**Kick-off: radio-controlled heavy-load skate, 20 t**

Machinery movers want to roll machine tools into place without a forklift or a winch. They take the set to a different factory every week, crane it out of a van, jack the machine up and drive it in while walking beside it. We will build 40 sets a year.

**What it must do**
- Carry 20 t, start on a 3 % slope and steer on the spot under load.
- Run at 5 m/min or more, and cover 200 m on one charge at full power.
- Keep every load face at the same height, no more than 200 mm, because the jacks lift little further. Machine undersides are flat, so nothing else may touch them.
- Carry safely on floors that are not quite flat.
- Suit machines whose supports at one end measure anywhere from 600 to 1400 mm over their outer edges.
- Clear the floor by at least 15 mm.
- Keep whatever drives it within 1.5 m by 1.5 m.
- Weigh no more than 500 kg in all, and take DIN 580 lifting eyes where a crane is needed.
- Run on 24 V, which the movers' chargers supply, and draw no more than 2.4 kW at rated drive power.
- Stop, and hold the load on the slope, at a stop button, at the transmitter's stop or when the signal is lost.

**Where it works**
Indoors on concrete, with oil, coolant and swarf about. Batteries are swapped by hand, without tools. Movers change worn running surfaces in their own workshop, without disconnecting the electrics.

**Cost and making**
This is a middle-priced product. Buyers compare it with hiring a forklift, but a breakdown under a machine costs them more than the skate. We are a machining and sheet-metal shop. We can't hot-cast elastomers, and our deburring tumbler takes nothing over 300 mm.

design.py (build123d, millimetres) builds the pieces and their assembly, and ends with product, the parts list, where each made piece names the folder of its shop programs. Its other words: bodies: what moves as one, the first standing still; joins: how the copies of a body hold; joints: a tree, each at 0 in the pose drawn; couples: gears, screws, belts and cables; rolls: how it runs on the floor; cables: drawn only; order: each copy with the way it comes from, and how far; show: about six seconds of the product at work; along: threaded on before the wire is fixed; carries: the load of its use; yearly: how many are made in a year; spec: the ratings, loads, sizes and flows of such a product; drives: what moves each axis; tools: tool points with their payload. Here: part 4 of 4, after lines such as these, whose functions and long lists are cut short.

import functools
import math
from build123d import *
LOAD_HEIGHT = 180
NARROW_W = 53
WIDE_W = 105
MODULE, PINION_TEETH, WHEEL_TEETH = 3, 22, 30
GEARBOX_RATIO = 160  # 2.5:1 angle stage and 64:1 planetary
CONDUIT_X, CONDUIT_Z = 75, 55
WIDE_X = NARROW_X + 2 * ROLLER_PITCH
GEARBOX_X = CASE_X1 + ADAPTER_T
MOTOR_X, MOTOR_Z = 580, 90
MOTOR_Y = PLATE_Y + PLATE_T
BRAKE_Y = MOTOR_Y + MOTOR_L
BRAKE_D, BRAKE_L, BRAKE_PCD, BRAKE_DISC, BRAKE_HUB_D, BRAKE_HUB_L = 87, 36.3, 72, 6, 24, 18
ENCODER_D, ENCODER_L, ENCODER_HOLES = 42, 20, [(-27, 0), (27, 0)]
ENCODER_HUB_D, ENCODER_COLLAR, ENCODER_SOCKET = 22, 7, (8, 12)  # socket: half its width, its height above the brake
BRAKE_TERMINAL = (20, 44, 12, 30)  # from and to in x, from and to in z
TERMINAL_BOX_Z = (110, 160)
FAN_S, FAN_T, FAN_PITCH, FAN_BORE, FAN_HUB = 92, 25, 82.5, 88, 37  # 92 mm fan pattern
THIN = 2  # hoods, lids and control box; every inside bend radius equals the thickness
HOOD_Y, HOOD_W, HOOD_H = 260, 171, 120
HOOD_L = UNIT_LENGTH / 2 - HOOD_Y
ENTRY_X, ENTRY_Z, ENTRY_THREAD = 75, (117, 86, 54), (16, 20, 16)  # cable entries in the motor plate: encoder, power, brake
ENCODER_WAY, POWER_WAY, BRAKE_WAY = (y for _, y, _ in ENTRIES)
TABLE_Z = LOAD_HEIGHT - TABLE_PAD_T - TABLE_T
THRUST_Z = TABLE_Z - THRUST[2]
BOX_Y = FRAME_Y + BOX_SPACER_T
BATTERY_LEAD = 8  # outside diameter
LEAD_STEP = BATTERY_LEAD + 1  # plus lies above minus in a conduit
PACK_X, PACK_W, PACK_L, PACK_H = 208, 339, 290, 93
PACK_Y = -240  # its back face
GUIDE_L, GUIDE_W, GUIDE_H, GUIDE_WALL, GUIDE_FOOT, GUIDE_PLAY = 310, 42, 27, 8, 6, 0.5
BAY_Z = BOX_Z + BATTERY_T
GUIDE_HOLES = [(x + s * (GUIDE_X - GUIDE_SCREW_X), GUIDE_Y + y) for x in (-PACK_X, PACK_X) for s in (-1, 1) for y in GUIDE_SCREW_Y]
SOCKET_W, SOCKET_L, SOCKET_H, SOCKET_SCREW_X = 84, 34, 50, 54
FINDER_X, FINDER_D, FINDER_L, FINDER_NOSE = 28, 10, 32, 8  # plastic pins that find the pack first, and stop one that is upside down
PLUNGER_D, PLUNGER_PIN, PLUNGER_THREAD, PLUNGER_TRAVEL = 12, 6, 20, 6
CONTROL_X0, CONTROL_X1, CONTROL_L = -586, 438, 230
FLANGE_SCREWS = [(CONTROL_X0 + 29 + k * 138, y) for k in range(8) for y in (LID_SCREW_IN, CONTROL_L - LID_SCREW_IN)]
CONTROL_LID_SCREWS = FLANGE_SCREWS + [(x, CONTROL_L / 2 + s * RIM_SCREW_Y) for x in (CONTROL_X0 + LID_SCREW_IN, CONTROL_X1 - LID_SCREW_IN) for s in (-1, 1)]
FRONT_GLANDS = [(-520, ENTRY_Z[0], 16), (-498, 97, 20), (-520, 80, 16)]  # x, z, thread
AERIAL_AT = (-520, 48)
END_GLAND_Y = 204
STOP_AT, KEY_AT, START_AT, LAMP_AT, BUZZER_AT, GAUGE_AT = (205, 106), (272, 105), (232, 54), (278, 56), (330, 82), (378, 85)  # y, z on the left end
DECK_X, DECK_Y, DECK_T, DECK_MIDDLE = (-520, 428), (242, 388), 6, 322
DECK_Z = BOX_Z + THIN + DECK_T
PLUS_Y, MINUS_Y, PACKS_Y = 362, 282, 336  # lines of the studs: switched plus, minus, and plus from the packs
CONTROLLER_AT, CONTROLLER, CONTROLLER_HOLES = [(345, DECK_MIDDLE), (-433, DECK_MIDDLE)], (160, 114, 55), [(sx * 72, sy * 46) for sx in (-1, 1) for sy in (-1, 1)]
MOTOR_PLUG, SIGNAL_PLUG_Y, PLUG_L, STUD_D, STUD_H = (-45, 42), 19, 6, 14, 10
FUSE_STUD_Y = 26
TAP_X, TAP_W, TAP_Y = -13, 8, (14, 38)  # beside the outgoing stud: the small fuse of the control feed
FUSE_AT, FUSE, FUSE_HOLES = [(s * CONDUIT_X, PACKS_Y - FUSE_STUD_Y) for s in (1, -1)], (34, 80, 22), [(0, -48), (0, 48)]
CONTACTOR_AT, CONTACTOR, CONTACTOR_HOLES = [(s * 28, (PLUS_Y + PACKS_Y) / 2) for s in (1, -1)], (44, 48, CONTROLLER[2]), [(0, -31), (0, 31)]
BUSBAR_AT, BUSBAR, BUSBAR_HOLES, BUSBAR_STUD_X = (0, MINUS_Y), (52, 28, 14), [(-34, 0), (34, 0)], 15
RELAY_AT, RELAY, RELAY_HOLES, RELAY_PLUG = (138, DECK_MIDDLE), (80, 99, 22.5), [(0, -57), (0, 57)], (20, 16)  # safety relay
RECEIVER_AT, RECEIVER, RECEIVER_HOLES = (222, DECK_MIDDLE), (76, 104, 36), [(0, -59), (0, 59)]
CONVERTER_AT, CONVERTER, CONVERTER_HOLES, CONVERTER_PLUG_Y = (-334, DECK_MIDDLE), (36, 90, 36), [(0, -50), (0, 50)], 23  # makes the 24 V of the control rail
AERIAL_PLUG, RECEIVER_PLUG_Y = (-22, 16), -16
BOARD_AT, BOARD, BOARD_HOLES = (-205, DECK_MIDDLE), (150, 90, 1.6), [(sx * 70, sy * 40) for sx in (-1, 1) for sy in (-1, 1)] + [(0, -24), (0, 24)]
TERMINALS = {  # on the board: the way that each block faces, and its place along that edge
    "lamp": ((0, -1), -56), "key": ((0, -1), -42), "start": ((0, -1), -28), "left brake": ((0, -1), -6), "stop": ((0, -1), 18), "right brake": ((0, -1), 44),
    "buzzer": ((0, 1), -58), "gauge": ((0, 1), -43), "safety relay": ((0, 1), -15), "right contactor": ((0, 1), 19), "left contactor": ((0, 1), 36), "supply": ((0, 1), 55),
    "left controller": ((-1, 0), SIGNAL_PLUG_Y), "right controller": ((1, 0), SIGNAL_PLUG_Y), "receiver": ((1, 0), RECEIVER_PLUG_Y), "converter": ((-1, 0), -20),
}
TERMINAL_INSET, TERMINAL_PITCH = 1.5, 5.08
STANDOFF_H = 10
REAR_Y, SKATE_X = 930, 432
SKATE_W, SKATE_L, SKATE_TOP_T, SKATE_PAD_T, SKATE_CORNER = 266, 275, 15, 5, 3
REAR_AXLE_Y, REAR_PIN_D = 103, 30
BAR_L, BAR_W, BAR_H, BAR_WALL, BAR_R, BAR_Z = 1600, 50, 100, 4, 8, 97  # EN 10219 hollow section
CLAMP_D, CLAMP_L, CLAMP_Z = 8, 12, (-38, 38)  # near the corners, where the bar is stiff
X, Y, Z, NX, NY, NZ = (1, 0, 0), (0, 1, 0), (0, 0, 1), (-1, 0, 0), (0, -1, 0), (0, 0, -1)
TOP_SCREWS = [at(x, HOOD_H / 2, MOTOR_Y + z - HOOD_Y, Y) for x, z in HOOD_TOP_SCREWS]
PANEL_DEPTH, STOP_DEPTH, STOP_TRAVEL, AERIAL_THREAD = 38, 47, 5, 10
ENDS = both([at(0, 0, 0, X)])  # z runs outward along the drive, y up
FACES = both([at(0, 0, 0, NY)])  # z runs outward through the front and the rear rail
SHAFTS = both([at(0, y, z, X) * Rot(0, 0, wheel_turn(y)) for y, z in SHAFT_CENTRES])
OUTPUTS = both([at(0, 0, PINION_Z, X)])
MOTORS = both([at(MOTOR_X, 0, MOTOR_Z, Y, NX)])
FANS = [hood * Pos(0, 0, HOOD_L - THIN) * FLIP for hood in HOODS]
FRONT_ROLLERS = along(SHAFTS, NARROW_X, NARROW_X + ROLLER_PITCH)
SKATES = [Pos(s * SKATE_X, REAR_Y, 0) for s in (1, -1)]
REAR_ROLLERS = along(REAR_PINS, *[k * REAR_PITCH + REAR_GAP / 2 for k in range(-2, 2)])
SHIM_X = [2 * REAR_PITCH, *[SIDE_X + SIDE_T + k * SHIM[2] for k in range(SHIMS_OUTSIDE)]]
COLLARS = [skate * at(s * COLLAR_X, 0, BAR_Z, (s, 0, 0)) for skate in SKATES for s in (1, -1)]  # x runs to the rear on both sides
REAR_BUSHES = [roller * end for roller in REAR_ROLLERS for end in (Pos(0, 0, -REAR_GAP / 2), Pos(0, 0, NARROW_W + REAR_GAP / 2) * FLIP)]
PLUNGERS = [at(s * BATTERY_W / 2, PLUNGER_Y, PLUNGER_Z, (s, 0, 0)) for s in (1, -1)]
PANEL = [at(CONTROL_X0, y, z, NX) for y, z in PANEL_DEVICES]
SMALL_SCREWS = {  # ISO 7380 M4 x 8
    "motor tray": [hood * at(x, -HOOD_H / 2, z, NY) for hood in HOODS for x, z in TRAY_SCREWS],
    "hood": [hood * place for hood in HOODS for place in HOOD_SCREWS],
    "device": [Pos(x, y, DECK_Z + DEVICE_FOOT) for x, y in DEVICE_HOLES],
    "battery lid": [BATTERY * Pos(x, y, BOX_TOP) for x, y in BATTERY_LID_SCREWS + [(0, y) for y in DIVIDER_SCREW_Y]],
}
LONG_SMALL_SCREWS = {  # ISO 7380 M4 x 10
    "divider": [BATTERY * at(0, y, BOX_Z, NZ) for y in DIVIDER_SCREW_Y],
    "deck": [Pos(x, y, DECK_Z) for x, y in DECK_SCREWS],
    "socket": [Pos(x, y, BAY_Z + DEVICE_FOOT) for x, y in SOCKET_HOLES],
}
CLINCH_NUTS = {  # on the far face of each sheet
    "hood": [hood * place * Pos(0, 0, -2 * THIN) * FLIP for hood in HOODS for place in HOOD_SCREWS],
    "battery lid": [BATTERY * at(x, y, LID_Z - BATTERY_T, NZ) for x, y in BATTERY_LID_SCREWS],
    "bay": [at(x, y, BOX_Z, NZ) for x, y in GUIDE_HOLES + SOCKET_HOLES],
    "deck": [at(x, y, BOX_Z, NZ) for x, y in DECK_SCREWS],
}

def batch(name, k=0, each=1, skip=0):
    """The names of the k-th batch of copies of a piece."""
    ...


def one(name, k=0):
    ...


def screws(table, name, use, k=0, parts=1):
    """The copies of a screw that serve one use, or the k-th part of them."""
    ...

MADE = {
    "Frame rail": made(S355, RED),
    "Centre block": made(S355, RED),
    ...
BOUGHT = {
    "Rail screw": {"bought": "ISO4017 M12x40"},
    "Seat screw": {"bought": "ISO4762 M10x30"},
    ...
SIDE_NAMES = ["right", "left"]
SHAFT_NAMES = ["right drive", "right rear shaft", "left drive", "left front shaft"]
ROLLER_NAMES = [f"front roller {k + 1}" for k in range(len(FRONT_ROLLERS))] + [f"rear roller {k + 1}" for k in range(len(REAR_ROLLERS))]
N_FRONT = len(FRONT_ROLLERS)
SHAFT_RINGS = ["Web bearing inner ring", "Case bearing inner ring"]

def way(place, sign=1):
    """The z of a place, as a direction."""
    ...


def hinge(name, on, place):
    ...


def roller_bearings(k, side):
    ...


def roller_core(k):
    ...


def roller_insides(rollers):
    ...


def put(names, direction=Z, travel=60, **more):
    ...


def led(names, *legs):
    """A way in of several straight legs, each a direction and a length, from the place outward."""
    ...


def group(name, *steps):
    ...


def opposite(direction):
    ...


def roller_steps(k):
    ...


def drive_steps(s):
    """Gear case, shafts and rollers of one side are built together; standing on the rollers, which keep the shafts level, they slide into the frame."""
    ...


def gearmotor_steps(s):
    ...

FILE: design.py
def hood_steps(s):
    out, back, name = way(ENDS[s]), way(MOTORS[s]), f"{SIDE_NAMES[s]} hood"
    return [group(name, put(one("Motor hood", s)), put([one("Fan frame", s), one("Fan rotor", s)], NZ, 120), put(batch("Fan screw", s, 4), back, 15)), put("@" + name, Z, 130),
            put(batch("Hood screw", s, len(TOP_SCREWS)), Z, 15),
            put(screws(SMALL_SCREWS, "Sheet screw", "hood", 2 * s, 4), out, 12), put(screws(SMALL_SCREWS, "Sheet screw", "hood", 2 * s + 1, 4), opposite(out), 12)]


def mounting_steps(r):
    """Fastens the battery box (0) or the control box (1) to its rail."""
    out = way(FACES[r])
    return [put(batch("Lifting block", r, 2), out, 40), led(batch("Lifting block screw", r, 4), (out, 95), (Z, 60)),
            led(batch("Box screw", r, 2), (out, 55), (Z, 130))]


def skate_steps(s):
    steps = [put(one("Skate top", s)), put(batch("Skate side", s, 2), NZ, 20), put(one("Skate handle", 2 * s), Y, 20), put(one("Skate handle", 2 * s + 1), NY, 20)]
    for p in (2 * s, 2 * s + 1):
        rollers, ends = range(N_FRONT + 4 * p, N_FRONT + 4 * p + 4), [(2 * p, X), (2 * p + 1, NX)]
        for k in rollers:
            steps += [roller_steps(k), put("@" + ROLLER_NAMES[k], NZ, 120)]
        steps += [put([batch("Shim", k, len(SHIM_X))[0] for k, _ in ends], NZ, 120), put(one("Rear pin", p), X, 270)]
        steps += [put(name, out, 12) for k, out in ends for name in (*batch("Shim", k, len(SHIM_X))[1:], one("Circlip", k))]
    for k in (2 * s, 2 * s + 1):
        steps += [group(f"collar {k + 1}", put(one("Bar collar", k)), put(batch("Clamp screw", k, len(CLAMP_Z)), Y, 20)),
                  put(f"@collar {k + 1}", way(COLLARS[k]), 20), put(batch("Collar screw", k, 2), way(COLLARS[k]), 25)]
    name = f"{SIDE_NAMES[s]} skate"
    return [group(name, *steps, put(one("Skate pad", s), Z, 20)), put("@" + name, way(ENDS[s]), 520)]


LID_STOPS, LID_NUTS = (batch(name, 0, len(CONTROL_LID_SCREWS)) for name in ("Lid stop", "Closed nut"))
FLANGE_NUTS, RIM_NUTS = LID_NUTS[: len(FLANGE_SCREWS)], [batch("Closed nut", k, 2, len(FLANGE_SCREWS)) for k in (0, 1)]
PANEL_UNITS = ["Key switch-1", "Start button-1", "Ready lamp-1", "Reversing buzzer-1", "Charge gauge-1"]
ORDER = [
    put("Centre block-1"), put(["Rail dowel-1", "Diamond pin-1"], NY, 25), put("Frame rail-1", NY, 25), put(batch("Rail screw", 0, 4), NY, 45),
    put(batch("Cable conduit", 0, 2), Y, 340), put(["Rail dowel-2", "Diamond pin-2"], Y, 25), put("Frame rail-2", Y, 25), put(batch("Rail screw", 1, 4), Y, 45),
    *drive_steps(0), *drive_steps(1),
    group("seat", put("Turntable seat-1"), put("King pin bush-1", NZ, 40)), put("@seat", Z, 50), put(batch("Seat screw", 0, 4), Z, 60),
    put(["Thrust bearing housing washer-1", "Thrust bearing rollers-1", "Thrust bearing shaft washer-1"], Z, 40), put("Turntable seal-1", Z, 20),
    put("Turntable disc-1", Z, 30), put("King pin-1", NZ, 80), put("King pin screw-1", NZ, 100), put("Turntable pad-1", Z, 20),
    *gearmotor_steps(0), *gearmotor_steps(1), *hood_steps(0), *hood_steps(1),
    put("Box spacer-1", NY, 20),
    group("battery box", put("Battery tray-1"), led(screws(CLINCH_NUTS, "Clinch nut", "battery lid"), (NZ, 8), (NY, 400)), put(screws(CLINCH_NUTS, "Clinch nut", "bay"), NZ, 10),
          led(batch("Battery bushing", 0, 2), (NY, 40), (Z, 130)), *[step for s in (0, 1) for step in (
        put([one("Plunger body", s), one("Plunger pin", s)], way(PLUNGERS[s]), 30), led(one("Plunger nut", s), (way(PLUNGERS[s], -1), 30), (NY, 40)))]),
    put("@battery box", NY, 400), *mounting_steps(0),
    put("Bay divider-1", Z, 130), put(screws(LONG_SMALL_SCREWS, "Deck screw", "divider"), NZ, 15),
    put(batch("Pack guide", 0, 4), NY, 330), put(batch("Guide screw", 0, len(GUIDE_HOLES)), Z, 15),
    *[put([one("Pack socket", s), one("Socket insert", s)], NY, 360) for s in (0, 1)], put(screws(LONG_SMALL_SCREWS, "Deck screw", "socket"), Z, 15),
    put("Box spacer-2", Y, 20),
    group("control box", put("Control tray-1"), *[led(FLANGE_NUTS[k::2], (NZ, 8), (inward, 30), (Z, 30)) for k, inward in enumerate((Y, NY))],
          put(screws(CLINCH_NUTS, "Clinch nut", "deck"), NZ, 10), put("Panel wall-1", NX, 20), put("Gland wall-1", X, 20),
          *[step for k in (0, 1) for step in (group(f"rim {k + 1}", put(one("Rim strip", k)), put(RIM_NUTS[k], NZ, 10)), put(f"@rim {k + 1}", Z, 20))],
          led(batch("Control bushing", 0, 2), (Y, 40), (Z, 130)),
          put([*batch("Small gland", 2, 2), "Large gland-3"], X, 15), led([*batch("Small gland nut", 0, 2), "Large gland nut-1"], (NX, 17), (Y, 40), (NX, 10), (Z, 130)),
          put([*batch("Small gland", 3, 2), "Large gland-4", "Aerial-1"], NY, 15), led([*batch("Small gland nut", 0, 3, 2), "Large gland nut-2"], (Y, 40), (Z, 130)),
          put(["Emergency stop body-1", "Emergency stop head-1"], NX, 20), put(PANEL_UNITS, NX, 45),
          led("Panel nut-1", (X, 45), (Y, 40), (Z, 130)), led(batch("Panel nut", 0, len(PANEL) - 1, 1), (X, 130), (NY, 8), (Z, 130)), led("Emergency stop contacts-1", (X, 12), (Y, 30), (Z, 130))),
    put("@control box", Y, 250), *mounting_steps(1),
    group("control deck", put("Control deck-1"), put([*batch("Motor controller", 0, 2), *batch("Fuse holder", 0, 2), *batch("Main contactor", 0, 2), "Minus busbar-1", "Safety relay-1", "Radio receiver-1", "Converter-1"], Z, 20),
          put(screws(SMALL_SCREWS, "Sheet screw", "device"), Z, 15), put(batch("Standoff", 0, len(BOARD_HOLES)), Z, 10), put("Interlock board-1", Z, 20), put(batch("Small cap screw", 0, len(BOARD_HOLES), 2 * len(ENCODER_HOLES)), Z, 10)),
    led("@control deck", (NX, 14), (Z, 130)), put(screws(LONG_SMALL_SCREWS, "Deck screw", "deck"), Z, 15),
    group("control lid", put("Control lid-1"), put("Lid gasket-1", NZ, 20), put(LID_STOPS, NZ, 10)), put("@control lid", Z, 20), put(batch("Lid screw", 0, len(CONTROL_LID_SCREWS)), Z, 15),
    put("Battery lid-1", Z, 20), put(screws(SMALL_SCREWS, "Sheet screw", "battery lid"), Z, 15),
    *[put(one("Battery pack", s), NY, 350, aside={one("Plunger pin", s): way(PLUNGERS[s], PLUNGER_TRAVEL)}) for s in (0, 1)],
    put("Spacer bar-1", Z, 20), *skate_steps(0), *skate_steps(1),
]

# The rear axle is a vehicle of its own, which only the load links to the powered unit, and both its skates slide on the bar.
SKATE_BODIES, SKATE_SLIDES = ["right skate", "frame"], [("right skate", "spacer bar"), ("spacer bar", "frame")]
BODIES = {"frame": ["Frame rail-1"], "spacer bar": ["Spacer bar-1"], "right skate": [], "turntable": ["Turntable disc-1", "Turntable pad-1", "King pin-1", "King pin screw-1", "Thrust bearing shaft washer-1"],
          "roller cage": ["Thrust bearing rollers-1"], "stop button": ["Emergency stop head-1"]}
JOINTS = [hinge("turntable", "frame", Pos(0, 0, TABLE_Z)),
          hinge("roller cage", "frame", Pos(0, 0, THRUST_Z)),
          {"name": "stop button", "type": "slide", "on": "frame", "moves": "stop button", "at": list(PANEL[0].position), "axis": list(X), "range": [0, STOP_TRAVEL]}]
JOINS = [[name, "Centre block-1", "press"] for pin in ("Rail dowel", "Diamond pin") for name in batch(pin, 0, 2)]
JOINS += [[one("Case dowel", k), one("Frame rail", r), "press"] for k, r in enumerate((0, 1, 1, 0))]
# Bush and lip seals are sold over the size of their holes, and the clinch nuts bite into the sheet; all are drawn at the size of the hole
JOINS += [["King pin bush-1", "Turntable seat-1", "press"], ["Turntable pad-1", "Turntable disc-1", "glue"]]
JOINS += [[name, one("Motor tray", s), "press"] for s in (0, 1) for name in screws(CLINCH_NUTS, "Clinch nut", "hood", s, 2)]
JOINS += [[name, tray, "press"] for tray, uses in (("Battery tray-1", ("battery lid", "bay")), ("Control tray-1", ("deck",))) for use in uses for name in screws(CLINCH_NUTS, "Clinch nut", use)]
JOINS += [[name, "Control tray-1", "press"] for name in FLANGE_NUTS] + [[name, one("Rim strip", k), "press"] for k in (0, 1) for name in RIM_NUTS[k]]
# TIG seams, run all along and ground flat on the rim
JOINS += [[*pair, "weld"] for k, wall in enumerate(("Panel wall-1", "Gland wall-1")) for pair in ((wall, "Control tray-1"), (one("Rim strip", k), wall), (one("Rim strip", k), "Control tray-1"))]
JOINS += [["Lid gasket-1", "Control lid-1", "glue"]]
JOINS += [[name, f"{box} tray-1", "snap"] for box in ("Battery", "Control") for name in batch(f"{box} bushing", 0, 2)]
COUPLES, DRIVES = [], []
for k, name in enumerate(SHAFT_NAMES):
    BODIES[name] = [*[one(piece, k) for piece in ("Drive shaft", "Roller key", "Wide core", "Wide tread", "Shaft circlip", *SHAFT_RINGS)],
                    *batch("Gap ring", k, 3), *roller_insides((2 * k, 2 * k + 1))]
    JOINTS.append(hinge(name, "frame", SHAFTS[k] * Pos(0, 0, WIDE_X + WIDE_W / 2)))
    JOINS += [[one("Wide tread", k), one("Wide core", k), "overmould"], [one("Shaft seal", k), one("Gear cover", k // 2), "press"], [one("Adapter dowel", k), one("Gear case", k // 2), "press"]]
    JOINS += [[one(inner, k), one("Drive shaft", k), "press"] for inner in SHAFT_RINGS]
for k, (name, place) in enumerate(zip(ROLLER_NAMES, FRONT_ROLLERS + REAR_ROLLERS)):
    BODIES[name] = [roller_core(k), one("Roller tread", k), *roller_bearings(k, "outer")]
    JOINS += [[one("Roller tread", k), roller_core(k), "overmould"], *[[outer, roller_core(k), "press"] for outer in roller_bearings(k, "outer")]]
    JOINTS.append(hinge(name, SHAFT_NAMES[k // 2] if k < N_FRONT else SKATE_BODIES[(k - N_FRONT) // 8], place * Pos(0, 0, NARROW_W / 2)))
JOINS += [[one("Rear bush", k), one("Rear bearing inner ring", k), "press"] for k in range(len(REAR_BUSHES))]
for s, side in enumerate(SIDE_NAMES):
    pinion, rotor, pack, latch, drive, second = f"{side} pinion", f"{side} motor", f"{side} pack", f"{side} latch", *SHAFT_NAMES[2 * s : 2 * s + 2]
    outward, (slider, guide) = way(ENDS[s]), SKATE_SLIDES[s]
    BODIES[pinion] = [one(piece, s) for piece in ("Gearbox output", "Pinion", "Pinion bearing inner ring", "End washer", "Pinion screw")]
    BODIES[rotor] = [one(piece, s) for piece in ("Motor rotor", "Gearbox input", "Motor key", "Brake key", "Brake disc", "Encoder hub", "Encoder set screw")]
    BODIES[pack], BODIES[latch], BODIES[f"{side} fan"] = [one("Battery pack", s)], [one("Plunger pin", s)], [one("Fan rotor", s)]
    BODIES[SKATE_BODIES[s]] += [one("Skate top", s), one("Skate pad", s), *[name for piece in ("Skate side", "Skate handle", "Bar collar", "Rear pin") for name in batch(piece, s, 2)],
                     *batch("Collar screw", s, 4), *batch("Clamp screw", s, 4), *batch("Circlip", s, 4), *batch("Shim", s, 4 * len(SHIM_X)), *roller_insides(range(N_FRONT + 8 * s, N_FRONT + 8 * s + 8))]
    JOINS += [[one("Skate top", s), name, "weld"] for name in batch("Skate side", s, 2) + batch("Skate handle", s, 2)]
    JOINS += [[one("Skate pad", s), one("Skate top", s), "glue"], [one("Pinion bearing inner ring", s), one("Pinion", s), "press"]]
    JOINTS[1:1] = [
        hinge(pinion, "frame", OUTPUTS[s] * Pos(0, 0, GEARBOX_X)),
        hinge(rotor, "frame", MOTORS[s] * Pos(0, 0, MOTOR_Y)),
        hinge(f"{side} fan", "frame", FANS[s]),
        {"name": latch, "type": "slide", "on": "frame", "moves": latch, "at": list(PLUNGERS[s].position), "axis": outward, "range": [0, PLUNGER_TRAVEL]},
        {"name": pack, "type": "slide", "on": "frame", "moves": pack, "at": [outward[0] * PACK_X, PACK_Y, BAY_Z + GUIDE_FOOT], "axis": list(NY), "range": [0, GUIDE_L + FINDER_L], "after": {latch: PLUNGER_TRAVEL}, "comes_out": True},
        {"name": slider, "type": "slide", "on": guide, "moves": slider, "at": [outward[0] * SKATE_X, REAR_Y, BAR_Z], "axis": list(X), "range": [2 * (SKATE_W / 2 - SKATE_X), BAR_L / 2 + SKATE_W - SKATE_X],
         "comes_out": True, "holds_by": [one("Clamp screw", 4 * s), "Spacer bar-1"]},
    ]
    COUPLES += [
        {"follows": pinion, "drive": drive, "ratio": -WHEEL_TEETH / PINION_TEETH, "between": [one("Pinion", s), one("Drive shaft", 2 * s)]},
        {"follows": second, "drive": pinion, "ratio": -PINION_TEETH / WHEEL_TEETH, "between": [one("Drive shaft", 2 * s + 1), one("Pinion", s)]},
        {"follows": rotor, "drive": pinion, "ratio": GEARBOX_RATIO, "between": [one("Gearbox input", s), one("Gearbox output", s)], "unit": True},
    ]
    # 3.2 N m x 218, with 85 % in the gearbox and 97 % in the spur stage, gives 575 N m; 3000 rpm is 6 m/min.
    DRIVES.append({"joint": drive, "by": [one("Motor case", s), one("Motor rotor", s)], "rated": 560, "peak": 1100, "speed": 81, "brake": True})


# ---------------------------------------------------------------- cables
BEND = 3.3  # radius of every bend, in diameters
MOTOR_LEAD, HOSE_LEAD, BUS_LEAD, PAIR_LEAD, WIRE = 13, 7, 6, 4, 3  # outside diameters
STUD_Z = DECK_Z + CONTROLLER[2] + STUD_H / 2  # of the heavy leads in the control box
HIGH_Z, MIDDLE_Z, LOW_Z = 116, 96, DECK_Z + STANDOFF_H + 6  # lanes of the signal leads, and mouths of the board's terminals


def cable(d, *corners, finish="black rubber"):
    """Straight runs from corner to corner, joined by bends."""
    points = [Vector(p) for p in corners]
    ways = [(b - a).normalized() for a, b in zip(points, points[1:])]
    through = [(points[0], ways[0])]
    for corner, before, after in zip(points[1:], ways, ways[1:]):
        angle, radius = math.radians(before.get_angle(after)), BEND * d
        start, inward, count = corner - before * radius * math.tan(angle / 2), (after - before * after.dot(before)).normalized(), math.ceil(angle / 0.55)
        for a in (angle * k / count for k in range(count + 1)):
            through.append((start + (before * math.sin(a) + inward * (1 - math.cos(a))) * radius, before * math.cos(a) + inward * math.sin(a)))
    through.append((points[-1], ways[-1]))
    return {"d": d, "finish": finish, "through": [["frame", [round(v, 2) for v in p], [round(v, 4) for v in w]] for p, w in through]}


def in_hood(s, *points):
    return [(MOTORS[s] * Pos(p)).position for p in points]


def terminal(name, lane, aside=0):
    """The last corner of a lead, lane outside the board, and its end in the terminal block."""
    (u, v), place = TERMINALS[name]
    return [(BOARD_AT[0] + (u * (BOARD[0] / 2 + out) if u else place + aside), BOARD_AT[1] + (v * (BOARD[1] / 2 + out) if v else place + aside), LOW_Z) for out in (lane, -TERMINAL_INSET)]


def panel_lead(place, name, lane, turn_x, depth=PANEL_DEPTH):
    """From the back of a panel unit, down to its lane beside the controller, and to the board."""
    (y, z), (corner, end) = place, terminal(name, lane)
    return cable(PAIR_LEAD, (CONTROL_X0 + depth, y, z), (turn_x, y, z), (turn_x + 6, corner[1], LOW_Z), corner, end)


def supply_leads(s):
    sign, r, minus_z, plus_z = (1, -1)[s], STUD_D / 2, CONDUIT_Z - LEAD_STEP / 2, CONDUIT_Z + LEAD_STEP / 2
    socket, y, x, stud, controller = sign * (PACK_X - SOCKET_W / 2), PACK_Y + SOCKET_L / 2, sign * CONDUIT_X, sign * BUSBAR_STUD_X, CONTROLLER_AT[s][0] - sign * r
    contactor = CONTACTOR_AT[s][0] + sign * r
    return [
        cable(BATTERY_LEAD, (socket, y, plus_z), (x, y, plus_z), (x, PACKS_Y - 2 * FUSE_STUD_Y - r, plus_z), finish="red rubber"),
        cable(BATTERY_LEAD, (socket, y, minus_z), (x, y, minus_z), (x, 230, minus_z), (stud, 230, minus_z), (stud, MINUS_Y - r, minus_z)),
        cable(BATTERY_LEAD, (x, PACKS_Y, DECK_Z + FUSE[2] + STUD_H), (x, PACKS_Y, STUD_Z), (contactor, PACKS_Y, STUD_Z), finish="red rubber"),
        cable(BATTERY_LEAD, (contactor, PLUS_Y, STUD_Z), (controller, PLUS_Y, STUD_Z), finish="red rubber"),
        cable(BATTERY_LEAD, (stud, MINUS_Y, DECK_Z + BUSBAR[2] + STUD_H), (stud, MINUS_Y, STUD_Z), (controller, MINUS_Y, STUD_Z)),
    ]

def motor_leads(s):
    x, top, (encoder_z, power_z, brake_z) = CONTROLLER_AT[s][0], DECK_Z + CONTROLLER[2] + PLUG_L, ENTRY_Z
    plug, encoder_y = (x + MOTOR_PLUG[0], DECK_MIDDLE - CONTROLLER[1] / 2 - PLUG_L, DECK_Z + MOTOR_PLUG[1]), DECK_MIDDLE - SIGNAL_PLUG_Y
    entry, y = (1, -1)[s] * (MOTOR_X - ENTRY_X), END_GLAND_Y
    encoder, power = [(x, encoder_y, top), (x, encoder_y, encoder_z)], [plug]
    if s == 0:  # out through the end wall, and straight into the motor plate
        brake = terminal("right brake", DECK_MIDDLE - BOARD[1] / 2 - y)[::-1] + [(-128, y, LOW_Z), (-96, y, 72), (110, y, 72), (160, y, brake_z), (entry, y, brake_z)]
        encoder += [(x, y, encoder_z), (entry, y, encoder_z)]
        power += [(plug[0], y, plug[2]), (355, y, plug[2]), (415, y, power_z), (entry, y, power_z)]
    else:  # out through the front wall, and in a loop over the gearbox
        (ex, ez, _), (px, pz, _), (bx, bz, _) = FRONT_GLANDS
        brake = terminal("left brake", 63)[::-1] + [(-440, 214, LOW_Z), (bx, 214, bz), (bx, 140, bz), (-516, 48, 143), (-516, -42, 143), (-514, -120, brake_z), (entry, -200, brake_z)]
        encoder += [(ex, 240, ez), (ex, 135, ez), (-502, 55, 154), (-500, -70, 154), (entry, -185, encoder_z)]
        power += [(plug[0], 244, plug[2]), (px, 203, pz), (px, 135, pz), (-480, 65, 148), (-484, -60, 148), (entry, -170, power_z)]
    socket, terminals, box = BRAKE_Y + BRAKE_L + ENCODER_SOCKET[1], BRAKE_Y + sum(BRAKE_TERMINAL[2:]) / 2, [MOTOR_Y + z for z in TERMINAL_BOX_Z]
    fan_x, fan_z = BRAKE_TERMINAL[1] - 10, HOOD_Y + HOOD_L - THIN - FAN_T + 2
    return [
        cable(MOTOR_LEAD, *power, *in_hood(s, (ENTRY_X, POWER_WAY, box[0]))),
        cable(HOSE_LEAD, *encoder, *in_hood(s, (ENTRY_X, ENCODER_WAY, socket), (ENCODER_SOCKET[0], ENCODER_WAY, socket))),
        cable(HOSE_LEAD, *brake, *in_hood(s, (ENTRY_X, BRAKE_WAY, terminals), (BRAKE_TERMINAL[1], BRAKE_WAY, terminals))),
        cable(WIRE, *in_hood(s, (fan_x, BRAKE_WAY, BRAKE_Y + BRAKE_TERMINAL[3]), (fan_x, BRAKE_WAY, socket), (-50, -48, socket), (-50, -48, box[1]),
                             (-66, -33, box[1]), (-66, -33, fan_z), (-FAN_S / 2, -33, fan_z))),  # with a loop, so that the hood lifts off
        cable(WIRE, *in_hood(s, (62, 10, box[1]), (62, 10, box[1] + 20), (45, 46, BRAKE_Y), (45, 46, socket), (0, 46, socket), (0, ENCODER_WAY + 5, socket))),
    ]


def bus_lead(plug, name, z=HIGH_Z):
    corner, end = terminal(name, 30)
    return cable(BUS_LEAD, plug, (*plug[:2], z), (*corner[:2], z), corner, end)


def control_leads():
    stud_z, minus_z, r = DECK_Z + FUSE[2] + STUD_H / 2, DECK_Z + BUSBAR[2] + STUD_H / 2, STUD_D / 2
    left, minus, right = (terminal("supply", 16 - 4 * k, k * TERMINAL_PITCH) for k in (1, 0, -1))
    coils, relay = [terminal(f"{side} contactor", lane) for side, lane in zip(SIDE_NAMES, (30, 25))], terminal("safety relay", 37)
    aerial, coax = (RECEIVER_AT[0] + AERIAL_PLUG[0], DECK_MIDDLE - RECEIVER[1] / 2 - PLUG_L, DECK_Z + AERIAL_PLUG[1]), (203, 36)
    return [
        *[cable(WIRE, (x + TAP_X, y + TAP_Y[1], stud_z), (x + TAP_X, plus[0][1], stud_z), *plus, finish="red rubber") for (x, y), plus in zip(FUSE_AT, (right, left))],
        cable(WIRE, (-BUSBAR_STUD_X - r, MINUS_Y, minus_z), (-54, MINUS_Y, minus_z), (-54, minus[0][1], minus_z), *minus),
        *[cable(PAIR_LEAD, (x, y + CONTACTOR[1] / 2, LOW_Z), (x, coil[0][1], LOW_Z), *coil) for (x, y), coil in zip(CONTACTOR_AT, coils)],
        cable(HOSE_LEAD, (RELAY_AT[0] + RELAY_PLUG[0], DECK_MIDDLE + RELAY[1] / 2 + PLUG_L, DECK_Z + RELAY_PLUG[1]), (RELAY_AT[0] + RELAY_PLUG[0], relay[0][1], LOW_Z), *relay),
        *[bus_lead((x, y + SIGNAL_PLUG_Y, DECK_Z + CONTROLLER[2] + PLUG_L), f"{side} controller") for (x, y), side in zip(CONTROLLER_AT, SIDE_NAMES)],
        bus_lead((RECEIVER_AT[0], DECK_MIDDLE + RECEIVER_PLUG_Y, DECK_Z + RECEIVER[2] + PLUG_L), "receiver"),
        bus_lead((CONVERTER_AT[0], DECK_MIDDLE + CONVERTER_PLUG_Y, DECK_Z + CONVERTER[2] + PLUG_L), "converter", MIDDLE_Z),
        cable(WIRE, (AERIAL_AT[0], BOX_Y + AERIAL_THREAD, AERIAL_AT[1]), (AERIAL_AT[0], coax[0], AERIAL_AT[1]), (-480, *coax), (aerial[0], *coax), (aerial[0], 240, aerial[2]), aerial),
        panel_lead(STOP_AT, "stop", 81, -465, STOP_DEPTH), panel_lead(KEY_AT, "key", 33, -510), panel_lead(LAMP_AT, "lamp", 26, -530),
        cable(PAIR_LEAD, (CONTROL_X0 + PANEL_DEPTH, *START_AT), *terminal("start", DECK_MIDDLE - BOARD[1] / 2 - START_AT[0])),
        panel_lead(BUZZER_AT, "buzzer", 22, -530), panel_lead(GAUGE_AT, "gauge", 32, -510),
    ]


CABLES = [*supply_leads(0), *supply_leads(1), *motor_leads(0), *motor_leads(1), *control_leads()]

product = {
    "name": "Radio-controlled heavy-load skate, 20 t",
    "yearly": 40,
    "pieces": {**{name: {"folder": name.lower().replace(" ", "_"), **piece} for name, piece in MADE.items()}, **BOUGHT},
    "bodies": BODIES,
    "joins": JOINS,
    "joints": JOINTS,
    "couples": COUPLES,
    "drives": DRIVES,
    "tools": [{"on": "Turntable pad-1", "at": [0, 0, LOAD_HEIGHT], "payload_kg": 10000},
              # over both pins of a skate, as the middle of its pad is open for the lifting eye
              *[{"on": one("Skate pad", s), "at": [skate.position.X, REAR_Y + y, LOAD_HEIGHT], "payload_kg": 2500} for s, skate in enumerate(SKATES) for y in (-REAR_AXLE_Y, REAR_AXLE_Y)]],
    "rolls": {"along": list(NY), "wheels": [[name, one("Wide tread", k)] for k, name in enumerate(SHAFT_NAMES)] + [[name, one("Roller tread", k)] for k, name in enumerate(ROLLER_NAMES) if k >= N_FRONT]},
    # Rails
    #   24 V for each drive (21 V empty, 29.4 V full), 48 A rated, 100 A peak: its own pack, socket, 16 mm2 leads through a conduit, 100 A fuse, contactor and controller.
    #     The packs share only the minus busbar, so that none charges the other; they are charged outside the unit.
    #   Control feed, 2.8 to 4 A at the packs' voltage: a 7.5 A fuse in each fuse holder, 1.5 mm2 to the board, a diode for each pack, then one 5 A fuse,
    #     the key switch and the converter, which holds 24 V from full to empty and gives 5 A at most.
    #   24 V for control, 0.6 A: the converter, through a 2 A fuse; it feeds safety relay, receiver, controller logic, buzzer and gauge,
    #     and through the relay's second output one safe-torque-off input of each controller.
    #   24 V safe, 2.6 A: the converter, through a 4 A fuse and the safety relay's first output (6 A); it feeds both contactor coils (0.33 A each), brakes, fans,
    #     ready lamp and the other safe-torque-off input of each controller.
    #   5 V, 0.1 A: from each controller to its encoder.
    # Stop and start
    #   Each of the safety relay's two channels runs through a contact of the stop button and a stop relay of the receiver, which also opens when the signal is lost.
    #   A stop takes the torque off both controllers, drops both contactors and lets both brakes close.
    #   The start button or the transmitter's start key sets the relay when it is let go, and only through the mirror contacts of both open contactors.
    #   Each controller then charges its capacitors from the control rail, and closes its contactor.
    # Loads and inputs
    #   Each motor: its controller, by a silicone cable of 3 x 6 mm2 (60 A, 100 A for 30 s) through an M20 gland.
    #   Each encoder and the motor's thermistor: the controller's feedback plug, by a screened cable through the upper M16 gland.
    #   Each brake (0.83 A): a transistor on the board that the controller switches; each fan (0.13 A): the safe rail; 4 x 0.75 mm2 through the lower M16 gland.
    #   Key, start button, lamp and buzzer: 2 x 0.75 mm2 each to its terminal on the board; converter: 4 x 0.75 mm2; each contactor: 4 x 0.5 mm2;
    #     stop button and gauge: 4 x 0.25 mm2, and the gauge reads each pack through a resistor.
    #   Safety relay (11 cores of 0.5 mm2), receiver (11) and controllers (8): supply, stop channels, CAN and switch signals to the board; the aerial: coaxial cable to the receiver.
    #   The CAN bus ends in 120 ohms on the board, at the terminals of each controller.
    "cables": CABLES,
    "order": ORDER,
    "show": [
        {"move": {"right skate": 200}, "seconds": 1},
        {"move": {"roll": 600}, "seconds": 2},
        {"move": {"roll": 900, "turntable": 180, "roller cage": 90}, "seconds": 1.5},
        {"move": {"roll": 0, "turntable": 0, "roller cage": 0}, "seconds": 2},
    ],
    "carries": [{"on": ["Turntable pad-1"], "newtons": 100000}, {"on": batch("Skate pad", 0, 2), "newtons": 100000}],
    "spec": {"grams": 370000, "size": [BAR_L, None, LOAD_HEIGHT], "volts": 24, "watts": 2400,  # drawn from the packs with both motors at their 1000 W
             "loads": [{"joint": drive["joint"], "newton_metres": drive["rated"]} for drive in DRIVES]},
}
